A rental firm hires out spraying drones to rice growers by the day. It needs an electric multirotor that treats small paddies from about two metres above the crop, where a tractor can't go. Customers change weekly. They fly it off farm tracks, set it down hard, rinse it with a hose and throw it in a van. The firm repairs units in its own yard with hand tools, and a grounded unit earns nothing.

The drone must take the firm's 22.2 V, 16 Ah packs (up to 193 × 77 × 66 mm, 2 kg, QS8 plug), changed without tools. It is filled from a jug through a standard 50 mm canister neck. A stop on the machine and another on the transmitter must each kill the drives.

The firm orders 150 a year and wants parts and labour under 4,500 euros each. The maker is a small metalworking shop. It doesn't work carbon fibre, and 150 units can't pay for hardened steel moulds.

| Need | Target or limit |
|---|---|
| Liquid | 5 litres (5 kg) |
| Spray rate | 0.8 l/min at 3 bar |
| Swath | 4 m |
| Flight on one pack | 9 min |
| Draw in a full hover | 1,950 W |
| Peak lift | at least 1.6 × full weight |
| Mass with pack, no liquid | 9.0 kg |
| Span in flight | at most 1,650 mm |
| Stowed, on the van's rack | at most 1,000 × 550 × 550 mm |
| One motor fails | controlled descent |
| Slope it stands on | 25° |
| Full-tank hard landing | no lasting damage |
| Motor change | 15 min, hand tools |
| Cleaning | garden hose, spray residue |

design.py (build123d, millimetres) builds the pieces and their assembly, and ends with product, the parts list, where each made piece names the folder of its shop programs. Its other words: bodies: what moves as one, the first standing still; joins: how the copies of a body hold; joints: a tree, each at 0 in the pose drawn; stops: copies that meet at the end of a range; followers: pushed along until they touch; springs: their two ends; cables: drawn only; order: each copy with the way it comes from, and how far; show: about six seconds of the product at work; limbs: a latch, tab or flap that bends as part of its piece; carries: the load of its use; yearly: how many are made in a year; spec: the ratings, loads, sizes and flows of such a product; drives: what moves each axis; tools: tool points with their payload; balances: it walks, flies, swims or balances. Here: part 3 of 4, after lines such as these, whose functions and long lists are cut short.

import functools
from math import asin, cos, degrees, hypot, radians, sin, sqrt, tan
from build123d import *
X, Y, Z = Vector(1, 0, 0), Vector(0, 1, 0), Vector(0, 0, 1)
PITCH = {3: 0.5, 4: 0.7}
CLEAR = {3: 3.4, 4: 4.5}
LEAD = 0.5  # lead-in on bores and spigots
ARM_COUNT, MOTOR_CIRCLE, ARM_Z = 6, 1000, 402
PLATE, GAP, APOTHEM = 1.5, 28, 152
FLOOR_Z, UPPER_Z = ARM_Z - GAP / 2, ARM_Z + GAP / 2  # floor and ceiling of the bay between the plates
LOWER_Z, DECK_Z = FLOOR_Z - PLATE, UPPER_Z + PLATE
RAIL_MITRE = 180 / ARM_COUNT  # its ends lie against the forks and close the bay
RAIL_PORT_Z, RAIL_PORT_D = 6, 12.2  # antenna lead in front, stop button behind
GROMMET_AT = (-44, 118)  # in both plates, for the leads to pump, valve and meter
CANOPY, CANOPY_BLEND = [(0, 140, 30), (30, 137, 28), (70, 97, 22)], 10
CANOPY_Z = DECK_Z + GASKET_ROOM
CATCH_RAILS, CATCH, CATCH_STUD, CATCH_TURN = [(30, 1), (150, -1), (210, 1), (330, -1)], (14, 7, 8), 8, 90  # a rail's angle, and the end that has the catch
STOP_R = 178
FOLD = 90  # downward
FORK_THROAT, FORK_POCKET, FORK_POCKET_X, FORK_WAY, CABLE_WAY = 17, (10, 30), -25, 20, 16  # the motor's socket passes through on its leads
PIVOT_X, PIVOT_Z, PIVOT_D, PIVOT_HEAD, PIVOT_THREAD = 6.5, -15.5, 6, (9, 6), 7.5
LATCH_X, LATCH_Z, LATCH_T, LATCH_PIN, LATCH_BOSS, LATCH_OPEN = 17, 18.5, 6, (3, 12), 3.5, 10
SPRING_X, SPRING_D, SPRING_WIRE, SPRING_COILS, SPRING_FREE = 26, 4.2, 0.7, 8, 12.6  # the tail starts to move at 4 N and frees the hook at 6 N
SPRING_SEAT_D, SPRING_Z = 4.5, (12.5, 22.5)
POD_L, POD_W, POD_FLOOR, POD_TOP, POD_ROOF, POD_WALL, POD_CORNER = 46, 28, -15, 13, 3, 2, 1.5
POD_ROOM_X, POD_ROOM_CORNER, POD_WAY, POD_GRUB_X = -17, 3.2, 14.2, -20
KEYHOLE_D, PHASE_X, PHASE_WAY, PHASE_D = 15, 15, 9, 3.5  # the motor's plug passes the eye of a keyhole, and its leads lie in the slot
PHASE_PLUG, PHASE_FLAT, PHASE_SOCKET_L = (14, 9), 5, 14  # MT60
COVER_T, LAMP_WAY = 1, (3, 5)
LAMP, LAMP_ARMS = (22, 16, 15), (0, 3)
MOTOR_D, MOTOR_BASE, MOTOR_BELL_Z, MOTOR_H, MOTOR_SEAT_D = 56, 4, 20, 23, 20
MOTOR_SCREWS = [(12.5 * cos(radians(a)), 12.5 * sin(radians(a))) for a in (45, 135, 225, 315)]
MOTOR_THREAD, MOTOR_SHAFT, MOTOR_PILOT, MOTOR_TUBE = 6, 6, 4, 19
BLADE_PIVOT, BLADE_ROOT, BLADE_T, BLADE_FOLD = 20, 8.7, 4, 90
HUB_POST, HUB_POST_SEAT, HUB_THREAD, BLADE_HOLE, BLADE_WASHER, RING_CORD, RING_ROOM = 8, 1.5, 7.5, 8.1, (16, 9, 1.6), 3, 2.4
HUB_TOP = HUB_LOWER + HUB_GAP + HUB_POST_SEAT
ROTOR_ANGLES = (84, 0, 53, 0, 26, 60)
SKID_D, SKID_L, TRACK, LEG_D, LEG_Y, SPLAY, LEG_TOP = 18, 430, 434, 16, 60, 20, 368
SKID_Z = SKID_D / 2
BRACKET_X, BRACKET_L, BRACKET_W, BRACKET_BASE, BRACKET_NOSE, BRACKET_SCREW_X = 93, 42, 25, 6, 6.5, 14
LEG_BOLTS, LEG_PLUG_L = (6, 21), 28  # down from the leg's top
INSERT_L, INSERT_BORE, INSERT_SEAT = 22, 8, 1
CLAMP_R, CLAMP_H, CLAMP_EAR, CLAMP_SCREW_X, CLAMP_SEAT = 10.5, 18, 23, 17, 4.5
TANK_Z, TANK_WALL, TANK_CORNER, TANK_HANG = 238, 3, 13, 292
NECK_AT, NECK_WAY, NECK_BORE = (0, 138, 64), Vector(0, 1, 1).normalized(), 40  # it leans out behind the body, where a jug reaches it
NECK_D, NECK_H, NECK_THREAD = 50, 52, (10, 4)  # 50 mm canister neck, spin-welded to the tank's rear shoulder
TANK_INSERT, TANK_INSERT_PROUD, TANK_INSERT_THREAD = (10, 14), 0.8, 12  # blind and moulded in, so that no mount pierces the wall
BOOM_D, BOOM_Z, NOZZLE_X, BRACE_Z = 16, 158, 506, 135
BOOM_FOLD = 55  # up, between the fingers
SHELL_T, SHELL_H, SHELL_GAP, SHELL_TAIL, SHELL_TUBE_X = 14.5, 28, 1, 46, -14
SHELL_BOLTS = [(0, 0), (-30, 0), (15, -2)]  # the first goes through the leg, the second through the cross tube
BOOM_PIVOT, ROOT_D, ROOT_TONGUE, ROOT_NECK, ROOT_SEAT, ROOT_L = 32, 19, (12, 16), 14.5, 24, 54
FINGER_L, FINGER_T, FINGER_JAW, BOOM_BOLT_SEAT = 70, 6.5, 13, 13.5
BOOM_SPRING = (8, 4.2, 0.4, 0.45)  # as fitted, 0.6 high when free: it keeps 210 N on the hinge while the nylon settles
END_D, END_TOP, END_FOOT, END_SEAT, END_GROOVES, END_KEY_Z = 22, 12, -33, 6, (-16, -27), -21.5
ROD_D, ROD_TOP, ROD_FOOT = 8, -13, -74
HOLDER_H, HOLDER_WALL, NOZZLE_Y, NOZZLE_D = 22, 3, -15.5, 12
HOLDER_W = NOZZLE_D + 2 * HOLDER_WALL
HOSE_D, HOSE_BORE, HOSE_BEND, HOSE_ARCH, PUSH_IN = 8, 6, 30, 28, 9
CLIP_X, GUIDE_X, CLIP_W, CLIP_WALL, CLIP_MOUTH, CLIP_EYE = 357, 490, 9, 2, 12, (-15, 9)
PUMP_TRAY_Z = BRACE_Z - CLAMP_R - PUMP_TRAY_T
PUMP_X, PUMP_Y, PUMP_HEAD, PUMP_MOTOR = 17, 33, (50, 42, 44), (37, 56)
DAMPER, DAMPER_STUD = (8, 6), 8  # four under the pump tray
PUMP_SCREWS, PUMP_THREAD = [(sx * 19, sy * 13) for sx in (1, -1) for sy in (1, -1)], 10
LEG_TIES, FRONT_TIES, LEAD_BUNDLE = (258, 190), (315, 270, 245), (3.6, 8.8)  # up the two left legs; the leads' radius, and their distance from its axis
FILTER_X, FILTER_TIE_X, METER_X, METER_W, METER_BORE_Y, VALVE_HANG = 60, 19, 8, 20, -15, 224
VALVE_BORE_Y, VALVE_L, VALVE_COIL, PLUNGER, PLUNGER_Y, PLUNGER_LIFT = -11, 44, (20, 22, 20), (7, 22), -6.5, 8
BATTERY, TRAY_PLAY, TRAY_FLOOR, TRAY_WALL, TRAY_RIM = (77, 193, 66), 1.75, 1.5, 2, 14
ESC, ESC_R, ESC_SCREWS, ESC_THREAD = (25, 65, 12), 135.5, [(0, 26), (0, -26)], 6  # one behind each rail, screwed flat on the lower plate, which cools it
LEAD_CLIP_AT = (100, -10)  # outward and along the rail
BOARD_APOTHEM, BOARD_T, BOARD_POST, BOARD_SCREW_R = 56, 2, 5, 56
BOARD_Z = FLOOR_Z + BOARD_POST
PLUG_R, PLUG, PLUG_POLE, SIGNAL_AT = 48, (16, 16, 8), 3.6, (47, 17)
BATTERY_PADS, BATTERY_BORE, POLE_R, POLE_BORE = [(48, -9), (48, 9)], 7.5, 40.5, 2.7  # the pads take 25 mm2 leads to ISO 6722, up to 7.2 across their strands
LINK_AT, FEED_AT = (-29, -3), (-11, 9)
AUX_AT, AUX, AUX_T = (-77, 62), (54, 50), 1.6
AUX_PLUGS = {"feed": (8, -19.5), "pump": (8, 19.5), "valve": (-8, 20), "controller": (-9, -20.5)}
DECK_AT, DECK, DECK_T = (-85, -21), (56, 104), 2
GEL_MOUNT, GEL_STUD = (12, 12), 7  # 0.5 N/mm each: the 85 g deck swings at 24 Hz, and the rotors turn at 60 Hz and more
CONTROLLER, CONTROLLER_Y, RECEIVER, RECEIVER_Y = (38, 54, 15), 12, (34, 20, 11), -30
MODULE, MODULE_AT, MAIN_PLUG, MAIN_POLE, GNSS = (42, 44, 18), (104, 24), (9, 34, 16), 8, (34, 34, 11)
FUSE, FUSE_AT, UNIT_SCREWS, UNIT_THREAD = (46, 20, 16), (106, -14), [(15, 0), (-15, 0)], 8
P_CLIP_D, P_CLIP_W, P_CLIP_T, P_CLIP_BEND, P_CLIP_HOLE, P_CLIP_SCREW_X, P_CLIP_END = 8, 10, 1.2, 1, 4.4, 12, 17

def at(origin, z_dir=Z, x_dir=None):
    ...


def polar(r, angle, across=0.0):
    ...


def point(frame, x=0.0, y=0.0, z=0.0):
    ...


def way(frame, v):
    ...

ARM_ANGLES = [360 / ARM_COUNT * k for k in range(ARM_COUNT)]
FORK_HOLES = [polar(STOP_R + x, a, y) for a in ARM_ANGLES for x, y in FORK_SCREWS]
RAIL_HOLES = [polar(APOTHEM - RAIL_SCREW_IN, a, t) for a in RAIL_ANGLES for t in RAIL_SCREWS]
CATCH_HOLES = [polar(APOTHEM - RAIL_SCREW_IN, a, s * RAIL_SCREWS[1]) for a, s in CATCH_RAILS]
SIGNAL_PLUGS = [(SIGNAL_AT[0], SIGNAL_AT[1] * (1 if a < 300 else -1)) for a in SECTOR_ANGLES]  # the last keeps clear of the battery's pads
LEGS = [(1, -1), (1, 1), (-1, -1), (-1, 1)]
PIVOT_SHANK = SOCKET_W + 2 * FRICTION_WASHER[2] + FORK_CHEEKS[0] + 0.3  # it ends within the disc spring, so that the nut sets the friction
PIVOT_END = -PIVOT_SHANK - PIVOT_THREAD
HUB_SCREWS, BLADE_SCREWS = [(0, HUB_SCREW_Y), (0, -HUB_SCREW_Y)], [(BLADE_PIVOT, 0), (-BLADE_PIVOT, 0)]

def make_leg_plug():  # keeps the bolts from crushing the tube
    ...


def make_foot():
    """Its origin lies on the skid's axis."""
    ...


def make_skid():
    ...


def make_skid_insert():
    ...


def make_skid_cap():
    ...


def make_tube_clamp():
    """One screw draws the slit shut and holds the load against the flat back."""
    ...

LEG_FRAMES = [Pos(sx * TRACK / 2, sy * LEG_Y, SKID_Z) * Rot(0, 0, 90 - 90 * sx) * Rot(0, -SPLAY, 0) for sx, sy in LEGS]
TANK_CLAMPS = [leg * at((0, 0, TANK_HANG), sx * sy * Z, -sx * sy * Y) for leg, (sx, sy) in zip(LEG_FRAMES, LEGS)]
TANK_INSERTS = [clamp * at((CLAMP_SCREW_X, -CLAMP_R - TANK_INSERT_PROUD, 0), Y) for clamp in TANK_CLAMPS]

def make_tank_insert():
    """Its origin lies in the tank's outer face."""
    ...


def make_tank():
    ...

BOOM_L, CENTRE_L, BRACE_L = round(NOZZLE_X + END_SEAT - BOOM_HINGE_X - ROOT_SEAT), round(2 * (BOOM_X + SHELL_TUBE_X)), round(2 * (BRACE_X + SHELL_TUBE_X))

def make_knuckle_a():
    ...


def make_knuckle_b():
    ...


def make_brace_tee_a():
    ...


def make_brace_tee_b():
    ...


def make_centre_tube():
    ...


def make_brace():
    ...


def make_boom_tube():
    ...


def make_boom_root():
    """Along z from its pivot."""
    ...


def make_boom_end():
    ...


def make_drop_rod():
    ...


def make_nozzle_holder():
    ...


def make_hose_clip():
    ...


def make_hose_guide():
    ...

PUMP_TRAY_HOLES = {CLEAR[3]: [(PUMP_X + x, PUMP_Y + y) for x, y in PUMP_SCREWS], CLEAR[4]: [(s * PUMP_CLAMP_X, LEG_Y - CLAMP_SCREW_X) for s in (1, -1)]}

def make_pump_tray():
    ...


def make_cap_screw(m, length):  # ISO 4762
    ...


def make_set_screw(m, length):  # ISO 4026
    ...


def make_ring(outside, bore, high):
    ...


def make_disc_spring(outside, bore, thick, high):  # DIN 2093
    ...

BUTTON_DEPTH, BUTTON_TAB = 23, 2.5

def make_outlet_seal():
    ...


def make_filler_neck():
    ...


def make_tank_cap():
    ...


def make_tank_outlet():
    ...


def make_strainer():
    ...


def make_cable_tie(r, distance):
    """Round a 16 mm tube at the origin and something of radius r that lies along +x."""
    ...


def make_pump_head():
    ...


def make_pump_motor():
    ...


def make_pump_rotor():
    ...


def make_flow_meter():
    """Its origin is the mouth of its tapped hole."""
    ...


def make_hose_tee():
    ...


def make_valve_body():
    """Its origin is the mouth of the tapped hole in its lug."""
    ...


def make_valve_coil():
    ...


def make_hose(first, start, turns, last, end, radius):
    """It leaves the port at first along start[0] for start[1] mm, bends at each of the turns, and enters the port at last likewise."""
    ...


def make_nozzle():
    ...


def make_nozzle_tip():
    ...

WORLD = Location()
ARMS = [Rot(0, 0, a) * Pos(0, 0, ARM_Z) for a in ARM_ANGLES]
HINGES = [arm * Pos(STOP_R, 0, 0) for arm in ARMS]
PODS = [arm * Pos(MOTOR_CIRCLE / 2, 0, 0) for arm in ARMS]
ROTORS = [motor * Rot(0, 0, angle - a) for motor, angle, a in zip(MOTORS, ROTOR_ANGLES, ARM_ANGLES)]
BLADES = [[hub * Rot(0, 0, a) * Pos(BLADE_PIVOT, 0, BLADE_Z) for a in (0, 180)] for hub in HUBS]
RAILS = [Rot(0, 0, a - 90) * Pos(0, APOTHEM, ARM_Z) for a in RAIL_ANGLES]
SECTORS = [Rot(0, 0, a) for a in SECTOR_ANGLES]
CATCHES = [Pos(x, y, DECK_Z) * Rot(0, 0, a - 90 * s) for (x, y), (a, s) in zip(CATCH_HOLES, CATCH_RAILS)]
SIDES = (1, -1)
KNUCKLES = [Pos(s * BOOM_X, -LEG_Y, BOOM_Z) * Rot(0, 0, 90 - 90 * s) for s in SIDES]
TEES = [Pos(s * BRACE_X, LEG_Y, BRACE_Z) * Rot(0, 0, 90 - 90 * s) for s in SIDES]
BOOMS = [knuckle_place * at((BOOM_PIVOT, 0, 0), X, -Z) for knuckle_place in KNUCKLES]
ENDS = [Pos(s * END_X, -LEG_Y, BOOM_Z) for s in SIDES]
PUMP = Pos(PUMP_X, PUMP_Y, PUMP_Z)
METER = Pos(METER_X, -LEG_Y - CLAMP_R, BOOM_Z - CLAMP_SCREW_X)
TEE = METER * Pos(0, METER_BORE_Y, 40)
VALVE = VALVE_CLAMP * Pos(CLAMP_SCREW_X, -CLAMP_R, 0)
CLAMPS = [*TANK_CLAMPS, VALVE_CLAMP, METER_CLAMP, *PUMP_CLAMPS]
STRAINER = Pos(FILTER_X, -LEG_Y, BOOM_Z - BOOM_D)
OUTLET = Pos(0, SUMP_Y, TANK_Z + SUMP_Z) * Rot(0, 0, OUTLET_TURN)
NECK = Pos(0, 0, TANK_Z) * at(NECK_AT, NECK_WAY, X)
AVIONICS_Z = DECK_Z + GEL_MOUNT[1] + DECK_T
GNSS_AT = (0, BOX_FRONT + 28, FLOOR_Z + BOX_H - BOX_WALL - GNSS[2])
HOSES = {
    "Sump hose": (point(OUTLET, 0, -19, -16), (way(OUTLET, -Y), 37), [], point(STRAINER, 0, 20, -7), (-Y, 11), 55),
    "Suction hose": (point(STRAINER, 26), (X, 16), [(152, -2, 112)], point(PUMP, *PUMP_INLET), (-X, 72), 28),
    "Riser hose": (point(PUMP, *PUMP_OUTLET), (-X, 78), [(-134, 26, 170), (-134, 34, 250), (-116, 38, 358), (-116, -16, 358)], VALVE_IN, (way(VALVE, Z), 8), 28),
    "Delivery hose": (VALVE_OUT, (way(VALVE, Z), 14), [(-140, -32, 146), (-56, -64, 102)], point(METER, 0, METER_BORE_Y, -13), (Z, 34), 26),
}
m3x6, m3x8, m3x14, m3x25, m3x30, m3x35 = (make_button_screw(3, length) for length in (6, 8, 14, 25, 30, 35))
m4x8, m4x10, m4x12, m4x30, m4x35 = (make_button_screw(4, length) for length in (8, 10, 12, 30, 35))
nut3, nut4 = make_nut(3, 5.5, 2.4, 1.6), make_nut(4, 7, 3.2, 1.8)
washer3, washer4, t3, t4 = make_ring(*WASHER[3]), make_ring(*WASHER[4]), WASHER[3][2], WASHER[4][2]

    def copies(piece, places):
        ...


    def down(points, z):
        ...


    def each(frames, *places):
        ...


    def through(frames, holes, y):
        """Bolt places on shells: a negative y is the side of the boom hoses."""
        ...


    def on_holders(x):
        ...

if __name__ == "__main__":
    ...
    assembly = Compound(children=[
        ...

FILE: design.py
        *copies(make_leg_plug(), each(LEG_FRAMES, Pos(0, 0, LEG_TOP - LEG_PLUG_L))),  # Leg plug
        *copies(m3x30, [leg * at((0, sx * sy * BRACKET_W / 2, LEG_TOP - s), sx * sy * Y) for leg, (sx, sy) in zip(LEG_FRAMES, LEGS) for s in LEG_BOLTS]),  # Leg bolt
        *copies(nut3, [leg * at((0, -sx * sy * BRACKET_W / 2, LEG_TOP - s), -sx * sy * Y) for leg, (sx, sy) in zip(LEG_FRAMES, LEGS) for s in LEG_BOLTS]),  # Leg nut
        *copies(make_foot(), LEG_FRAMES),  # Foot
        *copies(make_skid(), each(LEG_FRAMES[::3], at((0, LEG_Y - SKID_L / 2, 0), Y, Z))),  # Skid
        *copies(make_skid_insert(), each(LEG_FRAMES, at((0, 0, 0), Y, Z))),  # Skid insert
        *copies(make_cap_screw(4, 20), each(LEG_FRAMES, at((0, 0, -INSERT_SEAT), -Z))),  # Foot screw
        *copies(make_skid_cap(), [at((sx * TRACK / 2, sy * SKID_L / 2, SKID_Z), sy * Y) for sx, sy in LEGS]),  # Skid cap
        *copies(make_tube_clamp(), CLAMPS),  # Tube clamp
        *copies(make_cap_screw(4, 25), each(CLAMPS, at((CLAMP_SCREW_X, CLAMP_SEAT, 0), Y))),  # Clamp screw

        Pos(0, 0, TANK_Z) * make_tank(),  # Tank-1
        *copies(make_tank_insert(), TANK_INSERTS),  # Tank insert
        NECK * make_filler_neck(),  # Filler neck-1
        NECK * Pos(0, 0, NECK_H) * make_tank_cap(),  # Tank cap-1
        OUTLET * make_outlet_seal(),  # Outlet seal-1
        OUTLET * make_tank_outlet(),  # Tank outlet-1
        STRAINER * make_strainer(),  # Strainer-1
        *copies(make_cable_tie(BOOM_D / 2, BOOM_D), [STRAINER * at((s * FILTER_TIE_X, 0, BOOM_D), X, -Z) for s in SIDES]),  # Cable tie
        *copies(make_cable_tie(*LEAD_BUNDLE), [LEG_FRAMES[3] * at((0, 0, s), Z, -Y) for s in LEG_TIES]),  # Leg tie
        *copies(make_cable_tie(1, LEG_D / 2 + 1), [LEG_FRAMES[2] * Pos(0, 0, s) for s in FRONT_TIES]),  # Front tie
        Pos(0, 0, PUMP_TRAY_Z) * make_pump_tray(),  # Pump tray-1
        *copies(nut4, down(PUMP_TRAY_HOLES[CLEAR[4]], PUMP_TRAY_Z)),  # Tray nut
        PUMP * make_pump_head(),  # Pump head-1
        PUMP * at((-PUMP_HEAD[0] / 2, 0, 0), -X) * make_pump_motor(),  # Pump motor-1
        PUMP * at((-PUMP_HEAD[0] / 2, 0, 0), -X) * make_pump_rotor(),  # Pump rotor-1
        VALVE * make_valve_body(),  # Valve-1
        VALVE * at((-CLAMP_SCREW_X, -20, 0), -Y, X) * make_valve_coil(),  # Valve coil-1
        VALVE * at((-CLAMP_SCREW_X, PLUNGER_Y, 0), -Y) * make_ring(PLUNGER[0], 0, PLUNGER[1]),  # Valve plunger-1
        METER * make_flow_meter(),  # Flow meter-1
        TEE * make_hose_tee(),  # Hose tee-1
        WORLD * make_hose(*HOSES["Sump hose"]),  # Sump hose-1
        WORLD * make_hose(*HOSES["Suction hose"]),  # Suction hose-1
        WORLD * make_hose(*HOSES["Riser hose"]),  # Riser hose-1
        WORLD * make_hose(*HOSES["Delivery hose"]),  # Delivery hose-1

        at((-BRACE_L / 2, LEG_Y, BRACE_Z), X) * make_brace(),  # Brace-1
        *copies(make_brace_tee_a(), TEES),  # Brace tee A
        *copies(make_brace_tee_b(), TEES),  # Brace tee B
        at((-CENTRE_L / 2, -LEG_Y, BOOM_Z), X) * make_centre_tube(),  # Centre tube-1
        *copies(make_knuckle_a(), KNUCKLES),  # Knuckle A
        *copies(make_knuckle_b(), KNUCKLES),  # Knuckle B
        *copies(washer3, through(KNUCKLES + TEES, SHELL_BOLTS, -SHELL_T) + through(KNUCKLES + TEES, SHELL_BOLTS, SHELL_T)),  # Shell washer
        *copies(m3x35, through(KNUCKLES + TEES, SHELL_BOLTS, -SHELL_T - t3)),  # Shell bolt
        *copies(nut3, through(KNUCKLES + TEES, SHELL_BOLTS, SHELL_T + t3)),  # Shell nut
        *copies(washer4, through(KNUCKLES, [(BOOM_PIVOT, 0)], -BOOM_BOLT_SEAT) + through(KNUCKLES, [(BOOM_PIVOT, 0)], BOOM_BOLT_SEAT)),  # Boom washer
        *copies(m4x35, through(KNUCKLES, [(BOOM_PIVOT, 0)], -BOOM_BOLT_SEAT - t4)),  # Boom bolt
        *copies(make_disc_spring(*BOOM_SPRING), through(KNUCKLES, [(BOOM_PIVOT, 0)], BOOM_BOLT_SEAT + t4)),  # Boom spring
        *copies(nut4, through(KNUCKLES, [(BOOM_PIVOT, 0)], BOOM_BOLT_SEAT + t4 + BOOM_SPRING[3])),  # Boom nut
        *copies(make_boom_root(), BOOMS),  # Boom root
        *copies(make_boom_tube(), each(BOOMS, Pos(0, 0, ROOT_SEAT))),  # Boom tube
        *copies(make_hose_clip(), [at((s * CLIP_X, -LEG_Y, BOOM_Z), X, (0, *CLIP_EYE)) for s in SIDES]),  # Hose clip
        *copies(make_hose_guide(), [at((s * GUIDE_X, -LEG_Y, BOOM_Z), X, -Y) for s in SIDES]),  # Hose guide
        *copies(make_boom_end(), [end * Rot(0, 0, 90 - 90 * s) for end, s in zip(ENDS, SIDES)]),  # Boom end
        *copies(make_set_screw(3, 6), [end * at((s * (ROD_D / 2 + 6), 0, END_KEY_Z), s * X) for end, s in zip(ENDS, SIDES)]),  # Rod screw
        *copies(make_drop_rod(), each(ENDS, Pos(0, 0, ROD_FOOT))),  # Drop rod
        *copies(make_nozzle_holder(), each(ENDS, Pos(0, 0, ROD_FOOT))),  # Nozzle holder
        *copies(washer3, on_holders(HOLDER_W / 2) + on_holders(-HOLDER_W / 2)),  # Holder washer
        *copies(m3x25, on_holders(HOLDER_W / 2 + t3)),  # Holder bolt
        *copies(nut3, on_holders(-HOLDER_W / 2 - t3)),  # Holder nut
        *copies(make_nozzle(), each(ENDS, Pos(0, NOZZLE_Y, ROD_FOOT))),  # Nozzle
        *copies(make_nozzle_tip(), each(ENDS, Pos(0, NOZZLE_Y, ROD_FOOT))),  # Nozzle tip
    ])


def per(piece, k=0, count=1):
    """The names of the k-th set of count copies."""
    return [f"{piece}-{count * k + n + 1}" for n in range(count)]


def one(piece, k=0):
    return per(piece, k)[0]


def made(name, material, finish, **more):
    return {name: {"folder": name.lower().replace(" ", "_"), "material": material, "finish": finish, **more}}


def bought(name, sold_as, finish=None, material=None, grams=None, **more):
    return {name: {"bought": sold_as, **{key: v for key, v in (("finish", finish), ("material", material), ("grams", grams)) if v}, **more}}


def thread(male, d, start, end, pitch=None):
    return {"male": male, "d": d, "pitch": pitch or PITCH[d], "from": list(start), "to": list(end)}


AL6061, AL7075, LAMINATE, BRIGHT, BLACK = "aluminium 6061-T6", "aluminium 7075-T6", "phenolic laminate", "aluminium", "black anodised"
MOTOR, PUMP_UNIT = "brushless outrunner motor 5010, 360 KV, 25 V, 42 A, 950 W, sealed bearings", "DC motor 12 V 30 W with diaphragm pump head, 2 L/min at 3 bar, bypass opens at 4 bar"

VALVE_UNIT, CATCH_UNIT = "solenoid valve 12 V 3 W, normally shut, 8 mm push-in ports", "quarter-turn turn-button catch, captive on an M3 stud, for a 3 mm panel"
PROPELLER = "folding carbon propeller 18 x 6.1 inch with its hub, balanced, sold in pairs of both hands"
# Every screw that enters metal takes thread locker; those that enter plastic have a nylon patch instead.
SCREWS = {"ISO7380 M3x6": ["Cover screw", "Controller screw"], "ISO7380 M3x8": ["Lower screw", "Upper screw", "Motor screw", "Holder screw"], "ISO7380 M3x14": ["Board screw"],
          "ISO7380 M3x25": ["Socket screw", "Holder bolt"], "ISO7380 M3x30": ["Leg bolt"], "ISO7380 M3x35": ["Shell bolt"], "ISO7380 M4x8": ["Bracket screw"],
          "ISO7380 M4x10": ["Spacer screw"], "ISO7380 M4x12": ["Tray screw", "Clip screw"], "ISO7380 M4x30": ["Gear screw"], "ISO7380 M4x35": ["Boom bolt"], "ISO4762 M3x20": ["Hub screw"],
          "ISO4762 M4x20": ["Foot screw"], "ISO4762 M4x25": ["Clamp screw"], "ISO4026 M3x4": ["Socket key"], "ISO4026 M3x6": ["Rod screw", "Phase screw"], "ISO4026 M4x8": ["Stop screw"],
          "ISO10511 M3": ["Board nut", "Damper nut", "Leg nut", "Shell nut", "Holder nut"], "ISO10511 M4": ["Pivot nut", "Tray nut", "Boom nut", "Clip nut"], "ISO2338 3x6": ["Dowel"],
          "ISO7089 M3": ["Shell washer", "Holder washer"], "ISO7089 M4": ["Tray washer", "Pivot washer", "Boom washer", "Clip washer"], "TAPPING 2.9x9.5": ["Box screw"]}


def studs(size, length):
    return [thread(True, 3, (0, 0, z), (0, 0, z + s * length)) for z, s in ((0, -1), (size[1], 1))]


def tapped_feet(places, depth):
    return [thread(False, 3, (x, y, 0), (x, y, depth)) for x, y in places]


PIECES = [
    made("Deck", LAMINATE, "#17191b plastic"),
    *(made(name, AL6061, BRIGHT) for name in ("Side rail", "End rail", "Spacer", "Gear post", "Pod", "Leg bracket", "Leg plug", "Foot", "Skid insert", "Skid cap", "Boom root", "Boom end")),
    *(made(name, AL7075, BRIGHT) for name in ("Fork", "Socket")),
    *(made(name, AL7075, BLACK) for name in ("Lower plate", "Upper plate", "Gear plate", "Arm tube", "Leg", "Rear leg", "Skid", "Brace", "Centre tube", "Boom tube")),
    *(made(name, AL6061, BLACK) for name in ("Pod cover", "Tube clamp", "Drop rod")),
    *(made(name, "PA12", "black plastic") for name in ("Battery tray", "Knuckle A", "Knuckle B", "Brace tee A", "Brace tee B", "Nozzle holder", "Hose clip", "Hose guide")),
    *(made(name, "FR4", "green") for name in ("Power board", "Pump board")),
    made("Latch", AL7075, "red anodised"),
    made("Latch spring", "stainless steel 304", "stainless steel"),
    made("Pivot", "stainless steel 303", "stainless steel", threads=[thread(True, 4, (0, 0, -PIVOT_SHANK - 1.5), (0, 0, PIVOT_END))]),  # cold-drawn bar
    made("Canopy", "ASA", "white plastic"),
    made("Antenna box", "PA12", "white plastic"),
    made("Tank", "HDPE", "#efe8c8 plastic"),
    made("Pump tray", "aluminium 5052-H32", "white paint"),
    *(bought(name, size, "stainless steel") for size, names in SCREWS.items() for name in names),
    bought("Motor base", MOTOR, BLACK, "aluminium 7075", 27, threads=tapped_feet(MOTOR_SCREWS, MOTOR_THREAD)),
    bought("Motor stator", MOTOR, "copper", "copper on silicon steel", 122),
    bought("Motor bearing", MOTOR, "steel", "bearing steel", 4),
    bought("Motor bell", MOTOR, BLACK, "aluminium and steel", 46, threads=[thread(False, 3, (x, y, MOTOR_H), (x, y, MOTOR_H - 5)) for x, y in HUB_SCREWS]),
    bought("Motor magnets", MOTOR, "nickel", "neodymium", 17),
    *(bought(name, PROPELLER, "black plastic", "carbon fibre laminate", 20) for name in ("Anticlockwise blade", "Clockwise blade")),
    bought("Hub", PROPELLER, BLACK, "aluminium 7075", 20, threads=[thread(False, 3, (x, y, HUB_TOP), (x, y, HUB_TOP - HUB_THREAD)) for x, y in BLADE_SCREWS]),
    bought("Hub bar", PROPELLER, BLACK, "aluminium 7075", 8),
    bought("Blade screw", PROPELLER, "stainless steel", "stainless steel 304", 0.6, threads=[thread(True, 3, (0, 0, 0), (0, 0, -8))]),
    bought("Blade washer", PROPELLER, "black plastic", "PTFE", 0.5),
    bought("Blade ring", PROPELLER, "black rubber", "rubber EPDM", 0.3),
    bought("Speed controller", "brushless speed controller 6S 60 A with input capacitors and a 12 V lamp output, potted in an aluminium case", BLACK, "aluminium", 50, threads=tapped_feet(ESC_SCREWS, ESC_THREAD)),
    bought("Phase socket", "MT60 three-pole socket, 60 A", "yellow plastic", "PA6", 3),
    bought("Phase plug", "MT60 three-pole plug, 60 A", "yellow plastic", "PA6", 3),
    bought("Lead clip", "nylon P-clip 8 mm, 10 wide, M4, black", "black plastic", "PA6", 0.75, flexible=True),
    bought("Lamp", "red LED navigation lamp 12 V 1 W, self-adhesive", "#f4c4c0 plastic", "PC", 5),
    bought("Bush", "wrapped composite bush 6 x 8 x 6", "tin-plated steel", "mild steel strip with sintered bronze and PTFE lining", 0.99),
    bought("Friction washer", "fibre friction washer 6.2 x 12 x 1", "#5a4a3c plastic", "phenolic laminate", 0.12),
    bought("Pivot spring", "disc spring DIN 2093 B, 12.5 x 6.2 x 0.5, 293 N, stainless", "stainless steel", "stainless spring steel 301", 0.36, flexible=True),
    bought("Boom spring", "disc spring DIN 2093 A, 8 x 4.2 x 0.4, 210 N, stainless", "stainless steel", "stainless spring steel 301", 0.11, flexible=True),
    bought("Latch pin", "slotted spring pin ISO 8752 3 x 12, heavy duty, stainless", "stainless steel", "stainless spring steel 301", 0.39, flexible=True),
    bought("Pod key", "slotted spring pin ISO 8752 3 x 4, heavy duty, stainless", "stainless steel", "stainless spring steel 301", 0.13, flexible=True),
    bought("Catch post", CATCH_UNIT, "stainless steel", "stainless steel 303", 1.4, threads=[thread(True, 3, (0, 0, 0), (0, 0, -CATCH_STUD))]),
    bought("Catch", CATCH_UNIT, "stainless steel", "stainless steel 304", 3.1),
    bought("Gasket", "self-adhesive closed-cell foam strip 4 x 2, cut to length", "black foam", "foam", 1),
    bought("Vent membrane", "self-adhesive water-repellent vent membrane 27 x 13 on a polyester backing", "grey fabric", "PET", 0.1, flexible=True),
    bought("Battery", "lithium polymer battery 6S 22.2 V 16 Ah 15C, with protection monitor and thermistor", "#2b3038 plastic", "lithium polymer", 1980),
    bought("Tray pad", "self-adhesive foam strip 10 x 2, cut to length", "black foam", "foam", 0.1),
    bought("Strap", "hook-and-loop battery strap 20 x 400", "black fabric", "fabric", 6, flexible=True),
    bought("Battery plug", "QS8-S anti-spark plug, 110 A, 300 A peak", "black plastic", "PA6", 18),
    bought("Power module", "power module 6S 150 A, 300 A peak: QS8 socket, solid-state main switch with stop inputs, Hall sensor, two 5.2 V 3 A regulators", BLACK, "aluminium", 110, threads=tapped_feet(UNIT_SCREWS, UNIT_THREAD)),
    bought("Main fuse", "MIDI fuse 175 A 32 V in a holder with lid and cable clamps", "black plastic", "PA6-GF30 V0", 28, threads=tapped_feet(UNIT_SCREWS, UNIT_THREAD)),
    bought("Arm socket", "XT60 board socket", "yellow plastic", "PA6", 4),
    bought("Arm plug", "XT60 plug", "yellow plastic", "PA6", 4),
    bought("Board post", "hexagon standoff M3 x 5, tapped through, brass", "nickel", "brass", 0.88, threads=tapped_feet([(0, 0)], BOARD_POST)),
    bought("Damper", "rubber buffer mount 8 x 6 M3, two studs 8 mm", "black rubber", "silicone", 1.5, threads=studs(DAMPER, DAMPER_STUD)),
    bought("Gel mount", "silicone gel mount 12 x 12 M3, two studs 7 mm, 0.5 N/mm", "#cfd8dc rubber", "silicone", 2.5, threads=studs(GEL_MOUNT, GEL_STUD)),
    bought("Flight controller", "flight controller 5 V 2 W with two supply inputs, gyroscopes, accelerometers and barometer, self-adhesive", "#30343a plastic", "PC", 55),
    bought("Radio receiver", "2.4 GHz radio receiver 5 V 0.3 W, self-adhesive", "black plastic", "ABS", 12),
    bought("Satellite receiver", "GNSS receiver with compass 5 V 0.5 W, self-adhesive", "black plastic", "ABS", 22),
    bought("Stop button", "sealed latching push button switch M12x0.75, 36 V 2 A", "red plastic", "PA6", 6, threads=[thread(True, 12, (0, 0, 0), (0, 0, -12), 0.75)]),
    bought("Button nut", "thin panel nut M12x0.75, hexagon 14, 2 thick, brass", "nickel", "brass", 0.96, threads=[thread(False, 12, (0, 0, 0), (0, 0, 2), 0.75)]),
    bought("Grommet", "push-in rubber grommet for a 10 mm hole, 7 mm bore, 1.5 mm panel", "black rubber", "rubber EPDM", 0.5),
    bought("Edge trim", "rubber edge trim for 1.5 mm sheet, cut to length", "black rubber", "rubber EPDM", 0.4),
    *(bought(name, f"rubber sleeve grommet for a {d:g} mm hole", "black rubber", "rubber EPDM", 0.2) for name, d in (("Rail grommet", RAIL_PORT_D), ("Fork grommet", FORK_WAY), ("Socket grommet", CABLE_WAY))),
    bought("Outlet seal", "tank grommet 16 x 12, wall 3", "black rubber", "rubber FKM", 1.5),
    *(bought(name, "polyurethane hose 8 x 6, 10 bar, cut to length", "#eee8d0 plastic", "TPU", tube=HOSE_D) for name in HOSES),
    bought("Tank insert", "blind knurled insert M4 for rotational moulding, 10 x 14", "stainless steel", "stainless steel 316", 7.6,
           threads=[thread(False, 4, (0, 0, TANK_INSERT_PROUD), (0, 0, TANK_INSERT_PROUD - TANK_INSERT_THREAD))]),
    bought("Filler neck", "spin-weld filler neck, 50 mm canister thread", "#efe8c8 plastic", "HDPE", 22, threads=[thread(True, NECK_D, (0, 0, NECK_H), (0, 0, NECK_H - NECK_THREAD[0] - 2), NECK_THREAD[1])]),
    bought("Tank cap", "vented 50 mm canister cap with gasket", "black plastic", "PP", 12, threads=[thread(False, NECK_D, (0, 0, 0), (0, 0, -NECK_THREAD[0]), NECK_THREAD[1])]),
    bought("Tank outlet", "tank outlet elbow, 12 mm barbed spigot, 8 mm push-in", "#efe8c8 plastic", "PP", 12),
    bought("Strainer", "line strainer 100 mesh, 8 mm push-in", "#efe8c8 plastic", "PP", 25),
    *(bought(name, "cable tie 3.6 x 140, nylon, 180 N", "white plastic", "PA6", 0.7, flexible=True) for name in ("Cable tie", "Leg tie", "Front tie")),
    bought("Pump head", PUMP_UNIT, "black plastic", "PA6-GF30", 110, threads=[thread(False, 3, (x, y, PUMP_HEAD[2] / 2), (x, y, PUMP_HEAD[2] / 2 - PUMP_THREAD)) for x, y in PUMP_SCREWS]),
    bought("Pump motor", PUMP_UNIT, "black paint", "steel", 130),
    bought("Pump rotor", PUMP_UNIT, "copper", "copper on silicon steel", 80),
    bought("Valve", VALVE_UNIT, "black plastic", "acetal", 18, threads=[thread(False, 4, (0, 0, 0), (0, -12, 0))]),
    bought("Valve coil", VALVE_UNIT, "#b5482a plastic", "PA6", 30),
    bought("Valve plunger", VALVE_UNIT, "stainless steel", "stainless steel 430", 6),
    bought("Flow meter", "turbine flow meter 0.2 to 6 L/min, 5 V pulse output, 8 mm push-in", "black plastic", "acetal", 20, threads=[thread(False, 4, (0, 0, 0), (0, -11.5, 0))]),
    bought("Hose tee", "push-in stem tee 8 mm", "black plastic", "acetal", 8),
    bought("Nozzle", "nozzle body with anti-drip valve, 8 mm push-in", "black plastic", "acetal", 10, threads=[thread(True, 10, (0, 0, 0), (0, 0, -7), 1)]),
    bought("Nozzle tip", "flat-fan spray tip 110-01, 0.4 L/min at 3 bar", "stainless steel", "stainless steel 316", 16, threads=[thread(False, 10, (0, 0, 0), (0, 0, -8), 1)]),
]

BLADE_NAMES = [per(("Clockwise blade", "Anticlockwise blade")[k % 2], k // 2, 2) for k in range(ARM_COUNT)]
MOTOR_FIXED = [[one("Motor base", k), one("Motor stator", k), *per("Motor bearing", k, 2)] for k in range(ARM_COUNT)]
SIDE_NAMES = ("right", "left")
LEG_NAMES = [one(name, k) for k in range(2) for name in ("Leg", "Rear leg")]
bodies, joins, joints, stops, springs, drives, limbs, followers, order = {"frame": ["Lower plate-1"]}, [], [], [], [], [], [], [], []


def put(names, direction=None, travel=30, **more):
    return {"put": [names] if isinstance(names, str) else list(names), **({"from": list(direction), "travel": travel} if direction else {}), **more}


def hinge(name, on, moves, frame, axis, **more):
    joints.append({"name": name, "type": "hinge", "on": on, "moves": moves, "at": point(frame), "axis": way(frame, axis), **more})


def stowed(k):
    """Before an arm folds, its hub is turned across it and both blades are laid back along the tube."""
    return {f"rotor {k + 1}": (ARM_ANGLES[k] + 90 - ROTOR_ANGLES[k]) % 360, f"blade {k + 1}a": BLADE_FOLD, f"blade {k + 1}b": -BLADE_FOLD}


for k in range(ARM_COUNT):
    n, fork, socket, latch, hub = k + 1, one("Fork", k), one("Socket", k), one("Latch", k), one("Hub", k)
    lamp = [one("Lamp", LAMP_ARMS.index(k))] if k in LAMP_ARMS else []
    bodies[f"arm {n}"] = [socket, *(one(p, k) for p in ("Latch pin", "Latch spring", "Socket screw", "Socket key", "Socket grommet", "Arm tube", "Pod", "Pod key", "Phase socket", "Phase screw", "Phase plug", "Pod cover")),
                          *(name for p in ("Bush", "Friction washer", "Stop screw", "Cover screw") for name in per(p, k, 2)), *per("Motor screw", k, 4), *MOTOR_FIXED[k], *lamp]
    bodies[f"latch {n}"] = [latch]
    bodies[f"rotor {n}"] = [one("Motor bell", k), one("Motor magnets", k), hub, one("Hub bar", k), *per("Hub screw", k, 2), *per("Blade screw", k, 2), *per("Blade washer", k, 4), *per("Blade ring", k, 2)]
    joins += [*([bush, socket, "press"] for bush in per("Bush", k, 2)), *([washer, socket, "glue"] for washer in per("Friction washer", k, 2)), *([pin, fork, "press"] for pin in per("Dowel", k, 2)),
              [one("Latch pin", k), socket, "press"], [one("Pod key", k), one("Pod", k), "press"],
              [one("Arm tube", k), socket, "clamp"], [one("Arm tube", k), one("Pod", k), "glue"], [one("Fork grommet", k), fork, "glue"], [one("Socket grommet", k), socket, "glue"],
              [one("Arm socket", k), "Power board-1", "solder"]]
    joins += [[name, one("Pod cover", k), "glue"] for name in lamp]  # by its own adhesive pad
    joins += [[one(f"{p} plug", k), one(f"{p} socket", k), "press"] for p in ("Arm", "Phase")]  # plugged in by hand and held by their sprung contacts
    hinge(f"fold {n}", "frame", f"arm {n}", HINGES[k] * Pos(PIVOT_X, 0, PIVOT_Z), Y, range=[0, FOLD], after={**stowed(k), f"latch {n}": LATCH_OPEN}, holds_by=[latch, fork])
    hinge(f"latch {n}", f"arm {n}", f"latch {n}", HINGES[k] * Pos(LATCH_X, 0, LATCH_Z), Y, range=[0, LATCH_OPEN])
    hinge(f"rotor {n}", f"arm {n}", f"rotor {n}", ROTORS[k], Z)
    stops += [{"joint": f"fold {n}", "at": a, "between": [name, fork]} for a, name in ((0, one("Stop screw", 2 * k)), (FOLD, socket))]
    stops += [{"joint": f"latch {n}", "at": a, "between": [latch, socket]} for a in (0, LATCH_OPEN)]
    springs.append({"copy": one("Latch spring", k), "from": [f"arm {n}", point(HINGES[k], SPRING_X, 0, SPRING_Z[0])], "to": [f"latch {n}", point(HINGES[k], SPRING_X, 0, SPRING_Z[1])]})
    drives.append({"joint": f"rotor {n}", "by": [one("Motor stator", k), one("Motor magnets", k)], "rated": 0.72, "peak": 1.08, "speed": 6300 * 6, "brake": False})
    for side, name, frame, washer in zip("ab", BLADE_NAMES[k], BLADES[k], per("Blade washer", k, 4)):
        bodies[f"blade {n}{side}"] = [name]
        hinge(f"blade {n}{side}", f"rotor {n}", f"blade {n}{side}", frame, Z, range=[-BLADE_FOLD, BLADE_FOLD], holds_by=[washer, name])
        stops += [{"joint": f"blade {n}{side}", "at": a, "between": [name, hub]} for a in (-BLADE_FOLD, BLADE_FOLD)]

for k, side in enumerate(SIDE_NAMES):
    root, boom, end, rod, holder = (one(p, k) for p in ("Boom root", "Boom tube", "Boom end", "Drop rod", "Nozzle holder"))
    bodies[f"{side} boom"] = [root, boom, end, rod, holder, *(one(p, k) for p in ("Hose clip", "Hose guide", "Rod screw", "Holder bolt", "Holder nut", "Nozzle", "Nozzle tip")), *per("Holder washer", 0, 4)[k::2]]
    joins += [[boom, root, "glue"], [boom, end, "glue"], [one("Hose clip", k), boom, "glue"], [one("Hose guide", k), boom, "glue"], [holder, rod, "clamp"], [holder, one("Nozzle", k), "clamp"]]
    joins += [[one(half, k), cross, "clamp"] for half in ("Knuckle A", "Knuckle B") for cross in ("Centre tube-1", one("Leg", k))]
    joins += [[one(half, k), cross, "clamp"] for half in ("Brace tee A", "Brace tee B") for cross in ("Brace-1", one("Rear leg", k))]
    hinge(f"{side} boom", "frame", f"{side} boom", KNUCKLES[k] * Pos(BOOM_PIVOT, 0, 0), -Y, range=[0, BOOM_FOLD], holds_by=[one("Knuckle A", k), root])
    stops += [{"joint": f"{side} boom", "at": a, "between": [root, one("Knuckle A", k)]} for a in (0, BOOM_FOLD)]
    for half, s in zip("AB", SIDES):
        name, foot = f"{side} finger {half}", SHELL_H / 2 + LEAD
        limbs.append({"name": name, "of": one(f"Knuckle {half}", k), "box": [[BOOM_PIVOT - 2, -2 * SHELL_T, foot], [BOOM_PIVOT + FINGER_L, 2 * SHELL_T, FINGER_L]],
                      "at": point(KNUCKLES[k], BOOM_PIVOT + foot / tan(radians(BOOM_FOLD)), -s * (ROOT_D + FINGER_T) / 2, foot), "axis": way(KNUCKLES[k] * Rot(0, -BOOM_FOLD, 0), -s * Z), "range": [0, 1.3]})
        followers.append({"joint": name, "between": [name, boom], "toward": -1})

CATCH_NAMES = [f"catch {k + 1}" for k in range(len(CATCHES))]
bodies["canopy"] = ["Canopy-1", "Gasket-1", *per("Vent membrane", 0, 2)]
joins += [[name, "Canopy-1", "glue"] for name in bodies["canopy"][1:]]  # self-adhesive
joints.append({"name": "canopy", "type": "slide", "on": "frame", "moves": "canopy", "at": [0, 0, CANOPY_Z], "axis": [0, 0, 1], "range": [0, CANOPY[-1][0] + 10], "comes_out": True,
               "after": dict.fromkeys(CATCH_NAMES, CATCH_TURN), "holds_by": "hand"})
stops.append({"joint": "canopy", "at": 0, "between": ["Gasket-1", "Upper plate-1"]})
for k, (name, frame, (_, s)) in enumerate(zip(CATCH_NAMES, CATCHES, CATCH_RAILS)):
    bodies[name] = [one("Catch", k)]
    hinge(name, "frame", name, frame, s * Z, range=[0, CATCH_TURN], holds_by=[one("Catch", k), "Canopy-1"])

bodies["pump rotor"] = ["Pump rotor-1"]
hinge("pump", "frame", "pump rotor", PUMP, X)
drives.append({"joint": "pump", "by": ["Pump motor-1", "Pump rotor-1"], "rated": 0.06, "peak": 0.1, "speed": 3000 * 6, "brake": False})
bodies["plunger"] = ["Valve plunger-1"]
joints.append({"name": "valve", "type": "slide", "on": "frame", "moves": "plunger", "at": point(VALVE, -CLAMP_SCREW_X, PLUNGER_Y, 0), "axis": way(VALVE, -Y), "range": [0, PLUNGER_LIFT]})
stops += [{"joint": "valve", "at": lift, "between": ["Valve plunger-1", name]} for lift, name in ((0, "Valve-1"), (PLUNGER_LIFT, "Valve coil-1"))]
drives.append({"joint": "valve", "by": ["Valve coil-1", "Valve plunger-1"], "rated": 4, "peak": 8, "speed": 300, "brake": False})
for hose, *fittings in zip(HOSES, ("Tank outlet", "Strainer", "Pump head", "Valve"), ("Strainer", "Pump head", "Valve", "Flow meter")):
    joins += [[one(hose), one(fitting), "press"] for fitting in fittings]  # pushed in by hand, held by the port's collet and sealed by its O-ring
for k in range(len(LEGS)):
    leg, skid = LEG_NAMES[k], one("Skid", k // 2)
    joins += [[one("Leg plug", k), leg, "glue"], [one("Foot", k), leg, "glue"], [one("Skid insert", k), skid, "glue"], [one("Skid cap", k), skid, "glue"], [one("Tube clamp", k), leg, "clamp"]]
    joins.append(["Tank-1", one("Tank insert", k), "overmould"])
joins += [["Tube clamp-5", "Leg-2", "clamp"], ["Tube clamp-6", "Centre tube-1", "clamp"], ["Tube clamp-7", "Brace-1", "clamp"], ["Tube clamp-8", "Brace-1", "clamp"],
          ["Outlet seal-1", "Tank-1", "snap"], ["Tank outlet-1", "Outlet seal-1", "snap"], ["Rail grommet-1", "End rail-1", "glue"], ["Grommet-1", "Lower plate-1", "snap"], ["Grommet-2", "Upper plate-1", "snap"],
          *([trim, "Upper plate-1", "clamp"] for trim in per("Edge trim", 0, 2)), *([tie, "Rear leg-2", "tie"] for tie in per("Leg tie", 0, 2)), *([tie, "Leg-2", "tie"] for tie in per("Front tie", 0, 3)),
          *([tie, name, "tie"] for tie in per("Cable tie", 0, 2) for name in ("Strainer-1", "Centre tube-1")),
          ["Filler neck-1", "Tank-1", "weld"],  # spin-welded
          ["Hose tee-1", "Flow meter-1", "press"], ["Battery plug-1", "Power module-1", "press"],  # both pushed in by hand, held by a collet and by sprung contacts
          *([strap, "Battery-1", "tie"] for strap in per("Strap", 0, 2)),  # drawn tight and closed by hook and loop
          *([pad, "Battery tray-1", "glue"] for pad in per("Tray pad", 0, 4)),  # self-adhesive
          ["Satellite receiver-1", "Antenna box-1", "glue"], ["Flight controller-1", "Deck-1", "glue"], ["Radio receiver-1", "Deck-1", "glue"]]  # foam tape

# Order of assembly: body, arms, avionics, landing gear, boom, tank, pump and hoses, latches and motors, battery, propellers, canopy
UP, DOWN = (0, 0, 1), (0, 0, -1)
board_posts, board_screws, board_nuts, spacer_screws = (per(p, 0, 8) for p in ("Board post", "Board screw", "Board nut", "Spacer screw"))
order += [put("Lower plate-1"), put("Grommet-1", UP, 10),
          *({"group": f"fork {k + 1}", "steps": [put(one("Fork", k)), put(per("Dowel", k, 2), DOWN, 10), put(one("Fork grommet", k), way(arm, X), 20)]} for k, arm in enumerate(ARMS)),
          *(put(f"@fork {k + 1}", UP, 20) for k in range(ARM_COUNT)), put(per("Lower screw", 0, len(FORK_HOLES)), DOWN, 15),
          *(put(name, way(rail_place, Y), 40) for name, rail_place in zip(per("Side rail", 0, 4) + per("End rail", 0, 2), RAILS)), put(per("Lower screw", 0, len(FORK_HOLES + RAIL_HOLES))[len(FORK_HOLES):], DOWN, 15),
          put("Rail grommet-1", Y, 10), put("Stop button-1", Y, 30), put("Button nut-1", -Y, 25),
          *(put(one("Speed controller", k), path=[way(sector, -BUTTON_DEPTH * X), [0, 0, GAP]]) for k, sector in enumerate(SECTORS)), put(per("Spacer", 0, 8), UP), put(spacer_screws[:4] + per("Controller screw", 0, 12), DOWN, 15),
          put(board_screws[:4] + per("Clip screw", 0, 6), DOWN, 15), put(board_posts[:4] + per("Lead clip", 0, 6), UP, 15), put(per("Clip washer", 0, 6), UP, 15), put(per("Clip nut", 0, 6), UP, 15),
          {"group": "power board", "steps": [put("Power board-1"), put(per("Arm socket", 0, 6), UP, 10)]}, put("@power board", UP), put(board_nuts[:4], UP, 15),
          *(put(one("Arm plug", k), path=[way(sector, 10 * X), [0, 0, GAP]]) for k, sector in enumerate(SECTORS)),
          {"group": "antenna box", "steps": [put("Antenna box-1"), put("Satellite receiver-1", DOWN, 60)]}, put("@antenna box", UP, 40), put(per("Box screw", 0, 3), DOWN, 15),
          {"group": "gear plate", "steps": [put("Gear plate-1"), put(per("Leg bracket", 0, 4), DOWN), put(per("Bracket screw", 0, 8), UP, 15)]},
          put(per("Gear post", 0, 4), DOWN), put("@gear plate", DOWN), put(per("Gear screw", 0, 4), DOWN, 35)]
for k, arm in enumerate(ARMS):
    out, across = Vector(way(arm, X)), Vector(way(arm, Y))
    order += [{"group": f"arm {k + 1}", "steps": [
        put(one("Socket", k)), put(one("Socket grommet", k), -out, 10), put(per("Stop screw", k, 2), out, 35),
        *(put(name, s * across, 10) for p in ("Bush", "Friction washer") for name, s in zip(per(p, k, 2), SIDES)),
        put(one("Arm tube", k), out, 40), put([one("Socket key", k), one("Socket screw", k)], across), put(one("Pod", k), out), put(one("Pod key", k), DOWN, 10)]},
        put(f"@arm {k + 1}", out, 20), put(one("Pivot", k), across, 45), *(put(one(p, k), -across, 10) for p in ("Pivot spring", "Pivot washer", "Pivot nut")),
        put(one("Phase socket", k), path=[list(out * (ESC_R - MOTOR_CIRCLE / 2)), [0, 0, GAP]]), put(one("Phase screw", k), DOWN, 15)]  # on the speed controller's leads, through fork, socket and tube
order += [{"group": "upper plate", "steps": [put("Upper plate-1"), put("Grommet-2", UP, 10), put("Edge trim-1", -X, 10), put("Edge trim-2", X, 10), put(["Main fuse-1", "Power module-1"], UP, 10),
                                             put(per("Holder screw", 0, 4) + board_screws[4:], DOWN, 15), put(board_posts[4:] + per("Gel mount", 0, 4), UP, 15), put(per("Damper nut", 0, 4), DOWN, 15),
                                             put("Deck-1", UP, 15), put(per("Damper nut", 1, 4), UP, 15), put(["Flight controller-1", "Radio receiver-1"], UP, 20)]},
          put("@upper plate", UP), put(per("Upper screw", 0, len(FORK_HOLES + RAIL_HOLES) - len(CATCH_HOLES)) + spacer_screws[4:], UP, 15), put("Pump board-1", UP, 15), put(board_nuts[4:], UP, 15)]
for k, (leg, (sx, sy)) in enumerate(zip(LEG_FRAMES, LEGS)):
    along = Vector(way(leg, Z))
    order += [{"group": f"leg {k + 1}", "steps": [put(LEG_NAMES[k]), put(one("Leg plug", k), along, 35), put(one("Foot", k), -along), *([put("Tube clamp-5", along, 170)] if k == 2 else []), put(one("Tube clamp", k), along, 100)]},
              put(f"@leg {k + 1}", -along, 50), put(per("Leg bolt", k, 2), sy * Y, 35), put(per("Leg nut", k, 2), -sy * Y, 10)]
for k in range(2):
    below = way(LEG_FRAMES[2 * k], -Z)
    order += [{"group": f"skid {k + 1}", "steps": [put(one("Skid", k)), *(put(one(p, 2 * k + n), s * Y, travel) for p, travel in (("Skid insert", SKID_L / 2), ("Skid cap", 20)) for n, s in enumerate((-1, 1)))]},
              put(f"@skid {k + 1}", below), put(per("Foot screw", k, 2), below)]
order += [{"group": "valve", "steps": [put(["Valve-1", "Valve coil-1", "Valve plunger-1"])]}, put("@valve", Y, 20), put("Clamp screw-5", -Y, 30)]


def shell_bolts(pair, holes):
    """Washers and bolts from the front, in the knuckles (pair 0) or the brace's tees (pair 1)."""
    return [put([one(piece, 6 * pair + 3 * side + n) for side in range(2) for n in holes], -Y, travel) for piece, travel in (("Shell washer", 10), ("Shell bolt", 40))]


def shell_nuts(pair):
    return [put(per("Shell washer", 2 + pair, 6), Y, 10), put(per("Shell nut", pair, 6), Y, 15)]


# Each front half hangs on its bolt through the leg; cross tube, boom and rear half then go onto bolts in turn
order += [put(["Knuckle A-1", "Knuckle B-2"], -Y, 20), *shell_bolts(0, (0, 2)), put(per("Boom washer", 0, 2), -Y, 10), put(per("Boom bolt", 0, 2), -Y, 40),
          {"group": "manifold", "steps": [put("Centre tube-1"), put("Tube clamp-6", -X, 170), put("Flow meter-1", -Y, 20), put("Clamp screw-6", Y), put("Hose tee-1", UP, 20), put("Strainer-1", DOWN, 20),
                                          put(per("Cable tie", 0, 2), in_place="tied")]}, put("@manifold", Y, 220), *shell_bolts(0, (1,))]
for k, s in enumerate(SIDES):
    order += [{"group": f"{SIDE_NAMES[k]} boom", "steps": [
        put(one("Boom tube", k)), put(one("Hose clip", k), s * X, 170), put(one("Hose guide", k), s * X, 40), put(one("Boom root", k), -s * X, 40), put(one("Boom end", k), s * X), put(one("Drop rod", k), DOWN), put(one("Rod screw", k), s * X, 12),
        put(one("Nozzle holder", k), DOWN), put(one("Nozzle", k), DOWN, 40), put(one("Nozzle tip", k), DOWN, 15),
        put(one("Holder washer", k), s * X, 10), put(one("Holder bolt", k), s * X), put(one("Holder washer", 2 + k), -s * X, 10), put(one("Holder nut", k), -s * X, 10)]}, put(f"@{SIDE_NAMES[k]} boom", Y, 40)]
order += [put("Knuckle B-1", path=[[0, 25, 0], [150, 0, 0]]), put("Knuckle A-2", path=[[0, 25, 0], [0, 0, -60], [-150, 0, 0]]), *shell_nuts(0),
          put(per("Boom washer", 1, 2), Y, 10), put(per("Boom spring", 0, 2), Y, 10), put(per("Boom nut", 0, 2), Y, 15),
          {"group": "tank", "steps": [put(per("Tank insert", 0, 4)), put("Tank-1", UP, 150), put("Outlet seal-1", DOWN, 10), put("Tank outlet-1", DOWN, 15), put("Filler neck-1", NECK_WAY, 10), put("Tank cap-1", NECK_WAY, 15)]},
          put("@tank", Y, 300), *(put(one("Clamp screw", k), way(clamp, Y)) for k, clamp in enumerate(TANK_CLAMPS)),
          {"group": "pump", "steps": [put("Brace-1"), put("Tube clamp-7", X, 100), put("Tube clamp-8", -X, 100),
                                      {"group": "pump tray", "steps": [put(["Pump head-1", "Pump motor-1", "Pump rotor-1"]), put(per("Damper", 0, 4), UP, 15), put("Pump tray-1", UP, 15), put(per("Damper nut", 2, 4), UP, 15)]},
                                      put("@pump tray", DOWN), put(["Clamp screw-7", "Clamp screw-8"], UP), put(per("Tray nut", 0, 2), DOWN, 15)]},
          put(["Brace tee A-1", "Brace tee B-2"], -Y, 20), *shell_bolts(1, (0, 2)), put("@pump", Y, 100), *shell_bolts(1, (1,)), put(["Brace tee B-1", "Brace tee A-2"], Y, 25), *shell_nuts(1),
          put(per("Leg tie", 0, 2) + per("Front tie", 0, 3), in_place="tied")]
order += [put(one(hose), in_place="threaded") for hose in HOSES]
for k, arm in enumerate(ARMS):
    out, across = Vector(way(arm, X)), Vector(way(arm, Y))
    order += [put(one("Latch spring", k), UP, 15), put(one("Latch", k), UP, 15), put(one("Latch pin", k), across, 15),
        {"group": f"motor {k + 1}", "steps": [put([*MOTOR_FIXED[k], one("Motor bell", k), one("Motor magnets", k)])]}, put(f"@motor {k + 1}", UP, 10),
        put(per("Motor screw", k, 4), DOWN, 40), put(one("Phase plug", k), path=[list(out * 10), [0, 0, -30]]), put(one("Pod cover", k), DOWN, 10),
        put(per("Cover screw", k, 2) + ([one("Lamp", LAMP_ARMS.index(k))] if k in LAMP_ARMS else []), DOWN, 20)]
order += [put("Battery tray-1", UP), put(per("Tray pad", 0, 4), UP, 15), put(per("Tray washer", 0, 4), UP, 15), put(per("Tray screw", 0, 4), UP, 15),
          put("Battery-1", UP, 30), put(per("Strap", 0, 2), in_place="threaded"), put("Battery plug-1", Y, 12),
          *(put([one("Hub", k), one("Hub bar", k), *BLADE_NAMES[k], *per("Blade screw", k, 2), *per("Blade washer", k, 4), *per("Blade ring", k, 2)], UP, 10) for k in range(ARM_COUNT)), put(per("Hub screw", 0, 12), UP, 25),
          {"group": "canopy", "steps": [put("Canopy-1"), put("Gasket-1", DOWN, 10), put(per("Vent membrane", 0, 2), DOWN, 60)]}, put("@canopy", UP, 80),
          *(put([one("Catch post", k), one("Catch", k)], UP, 15) for k in range(len(CATCHES)))]

# Supply rails
#   22.2 V, 88 A in hover, 240 A for seconds: battery, anti-spark plug, the power module's main switch and sensor, 175 A fuse, power board, all on 25 mm2 leads;
#     then for each arm a 60 A fuse, an XT60 plug, 6 mm2 leads, a 60 A speed controller, 4 mm2 phase leads, an MT60 plug and the motor (40 A peak)
#   12 V, 5 A: 7 A fuse on the power board, 10 A plugs, step-down converter on the pump board; pump motor (2.5 A, 4.2 A peak, own 5 A fuse, pulsed to the flow meter's reading) and valve (0.25 A), each by its own transistor
#   12 V, 0.1 A: each lamp from the speed controller of its arm
#   5.2 V, 2 x 3 A: the power module's two regulators, ahead of the main switch and of every fuse; flight controller, and through it the radio receiver, satellite receiver and flow meter
# The flight controller's six throttle outputs reach the speed controllers through the power board; two more of its 3.3 V outputs switch pump and valve through the pump board's gate driver.
# The main switch stays open, and all drives dead, until the stop button is released and the transmitter's kill channel is on; either opens it again, whatever the flight controller does.
cables = []


def loose(points, start, end):
    """Stations of a lead that hangs through points, leaving along start and arriving along end."""
    points = [Vector(p) for p in points]
    legs = [(b - a).normalized() for a, b in zip(points, points[1:])]
    return list(zip(points, [Vector(start), *(a + b for a, b in zip(legs, legs[1:])), Vector(end)]))


def bent(points, radius, beside=(0, 0)):
    """Stations of a lead that runs straight from point to point and is bent round each corner; beside is its place in a bundle, to the left and up."""
    points = [Vector(p) for p in points]
    legs = [(b - a).normalized() for a, b in zip(points, points[1:])]
    left = Z.cross(legs[0]).normalized() if abs(legs[0].Z) < 0.99 else Y
    aside = left * beside[0] + legs[0].cross(left) * beside[1]
    stations = [(points[0] + aside, legs[0])]
    for corner, a, b in zip(points[1:], legs, legs[1:]):
        angle, axis = a.get_angle(b), Axis((0, 0, 0), a.cross(b))
        spoke = a.cross(axis.direction) * radius
        centre = corner - a * radius * tan(radians(angle / 2)) - spoke
        stations += [(centre + (spoke + aside).rotate(axis, turn), a.rotate(axis, turn)) for turn in ((0, angle / 2, angle) if angle > 60 else (0, angle))]
        aside = aside.rotate(axis, angle)
    stations.append((points[-1] + aside, legs[-1]))
    return [b for a, b in zip([None, *stations], stations) if not a or (b[0] - a[0]).length > 0.3]


def cable(d, finish, stations, frame=WORLD, body="frame", beyond=0):
    """Stations that lie further than beyond from the frame's y-z plane go with body."""
    cables.append({"d": d, "finish": finish, "through": [[body if abs(p.X) >= beyond else "frame", point(frame, *p), [round(v, 3) for v in way(frame, w.normalized())]] for p, w in stations]})


RED, DARK, GREY, HOSE = "red rubber", "black rubber", "grey rubber", "#eee8d0 rubber"
BOARD_TOP, AUX_TOP, MAIN_Z, BAY_Z = BOARD_Z + BOARD_T, DECK_Z + BOARD_POST + AUX_T, DECK_Z + MAIN_PLUG[2] / 2, UPPER_Z - 4
MOTOR_R, ESC_FACE, ESC_Z, PLUG_Z, CLIP_Z = MOTOR_CIRCLE / 2, ESC_R - ESC[0] / 2, FLOOR_Z + ESC[2] / 2, BOARD_TOP + PLUG[2] / 2, FLOOR_Z + P_CLIP_T + P_CLIP_D / 2 - ARM_Z
# The phase leads are held in a clip and then lie in a loop with 65 mm to spare; folding the arm draws 26 mm of it
ARM_RUN = [(*polar(ESC_FACE, RAIL_MITRE, LEAD_CLIP_AT[1]), CLIP_Z), (*polar(84, RAIL_MITRE, LEAD_CLIP_AT[1]), CLIP_Z), (78, -24, -4), (104, -24, 0), (128, 0, 0)]
PHASES = [polar(0.585 * PHASE_D, a) for a in (90, 210, 330)]


def along_the_arm(stations, end):
    """On through fork and socket to the tube's far end."""
    last = stations[-1][0]
    return stations[:-1] + [(Vector(x, last.Y, last.Z), X) for x in (STOP_R - 12, STOP_R + 20, end)]


for k, (arm, pod, sector) in enumerate(zip(ARMS, PODS, SECTORS)):
    body, socket_x = f"arm {k + 1}", MOTOR_R + POD_ROOM_X - PHASE_SOCKET_L
    for s, finish in zip(SIDES, (RED, DARK)):
        cable(4.5, finish, loose([(PLUG_R + PLUG[0] / 2 + 9, s * PLUG_POLE, PLUG_Z), (92, 4.2 + s * 2.8, ESC_Z + 1), (ESC_FACE, 4.2 + s * 2.8, ESC_Z)], X, X), sector)
    plug = SIGNAL_PLUGS[k]
    cable(2, GREY, bent([(*plug, BOARD_TOP), (*plug, BOARD_TOP + 13), (80, 12, BOARD_TOP + 11), (105, 12, ESC_Z), (ESC_FACE, 12, ESC_Z)], 6), sector)
    for beside in PHASES:
        cable(PHASE_D, DARK, along_the_arm(bent([*ARM_RUN, (STOP_R, 0, 0)], 15, beside), socket_x), arm, body, STOP_R)
        cable(PHASE_D, DARK, bent([(POD_ROOM_X + PHASE_PLUG[1], 0, 0), (PHASE_X, 0, 0), (PHASE_X, 0, POD_TOP + MOTOR_THREAD + 0.3)], 13, beside), pod, body)
    for s, finish in zip(SIDES, (RED, DARK)) if k in LAMP_ARMS else ():
        y, x = PHASE_FLAT + 0.7, MOTOR_R + LAMP_WAY[0]
        past_the_plug = bent([(socket_x - 20, y, 0), (x, y, 0), (x, y, POD_FLOOR - COVER_T)], 5, (0, 0.65 * s))
        cable(1.2, finish, along_the_arm(bent([*ARM_RUN, (STOP_R, 0, 0)], 15, polar(3.35, 30 + 12 * s)), socket_x - 50) + past_the_plug, arm, body, STOP_R)

MODULE_IN, MODULE_TOP = MODULE_AT[0] - MODULE[0] / 2, DECK_Z + MODULE[2]

for s, finish, (x, y) in zip(SIDES, (RED, DARK), BATTERY_PADS):
    pole, back, radius = MODULE_AT[0] + s * MAIN_POLE, MODULE_AT[1] + MODULE[1] / 2 + MAIN_PLUG[0], 30 + 4 * s
    cable(8.5, finish, bent([(BATTERY[0] / 2, back + radius + s + 2, MAIN_Z + 12), (pole, back + radius + s + 2, MAIN_Z), (pole, back, MAIN_Z)], radius))
    cable(8.5, finish, bent([(MODULE_IN, y, MAIN_Z), (x, y, MAIN_Z), (x, y, BOARD_TOP)], 26))
    cable(1.5, finish, bent([(0, APOTHEM - BUTTON_DEPTH, ARM_Z + RAIL_PORT_Z), (0, 100, BAY_Z - 1), (54, 30, BAY_Z - 1), (54, 30, MAIN_Z + 3), (MODULE_IN, 30, MAIN_Z + 3)], 7.5, (s * BUTTON_TAB, 0)))
cable(8.5, RED, bent([(MODULE_AT[0] + 12, y, MAIN_Z) for y in (MODULE_AT[1] - MODULE[1] / 2, FUSE_AT[1] + FUSE[1] / 2)], 0))


def aux_plug(name, z=AUX_TOP, dx=0.0):
    return AUX_AT[0] + AUX_PLUGS[name][0] + dx, AUX_AT[1] + AUX_PLUGS[name][1], z


def over(a, b, z, radius):
    """From the top of one unit to the top of another."""
    return bent([a, (*a[:2], z), (*b[:2], z), b], radius)


def through_grommet(dx, dy, *heights):
    return [(GROMMET_AT[0] + dx, GROMMET_AT[1] + dy, z) for z in heights]


def down_the_leg(across, off, ties):
    """From the lower grommet round the tank's clamp and under the ties of the far left leg; off is the distance from its axis."""
    under_ties = [(s + d, off) for s in LEG_TIES[:ties] for d in (6, -6)]
    return [*through_grommet(across, off - 10, LOWER_Z - 4), (-78 + across, 94 + off, 348), *(point(LEG_FRAMES[3], -across, -y, s) for s, y in [(TANK_HANG, off + 6), *under_ties])]


def to_the_grommet(start, z, dx, dy):
    return bent([start, (*start[:2], z), *through_grommet(dx, dy, z, UPPER_Z)], 6)


FC_X, FC_Y, FC_SIDE, FC_Z, FC_TOP = DECK_AT[0], DECK_AT[1] + CONTROLLER_Y, CONTROLLER[0] / 2, AVIONICS_Z + 8, AVIONICS_Z + CONTROLLER[2]
RADIO_Y, SLOT_X, TRAY_Z = DECK_AT[1] + RECEIVER_Y, -48.5, DECK_Z + TRAY_FLOOR + 1.6  # leads go down through the hatch beside the tray, or lie on the tray's front lug
cable(3, GREY, bent([(FC_X + FC_SIDE, LINK_AT[1], FC_Z), (SLOT_X, LINK_AT[1], FC_Z), (SLOT_X, LINK_AT[1], BAY_Z - 3), (*LINK_AT, BAY_Z - 3), (*LINK_AT, BOARD_TOP)], 9))
cable(4, GREY, bent([(*FEED_AT, BOARD_TOP), (*FEED_AT, BAY_Z - 2), (SLOT_X, 26, BAY_Z - 2), (SLOT_X, 26, FC_TOP), aux_plug("feed", FC_TOP), aux_plug("feed")], 12))
cable(3, DARK, bent([(FC_X + FC_SIDE, -24, FC_Z), (SLOT_X, -24, FC_Z), (SLOT_X, -24, BAY_Z), (0, -100, BAY_Z), (0, -125, ARM_Z + RAIL_PORT_Z), (*GNSS_AT[:2], ARM_Z + RAIL_PORT_Z), GNSS_AT], 9))
cable(3, GREY, bent([(104, 14, MODULE_TOP), (104, 14, FC_TOP), (104, -34, FC_TOP), (46, -109, TRAY_Z), (-60, -109, TRAY_Z), (-120, -64, FC_Z + 1), (-120, FC_Y, FC_Z), (FC_X - FC_SIDE, FC_Y, FC_Z)], 9))
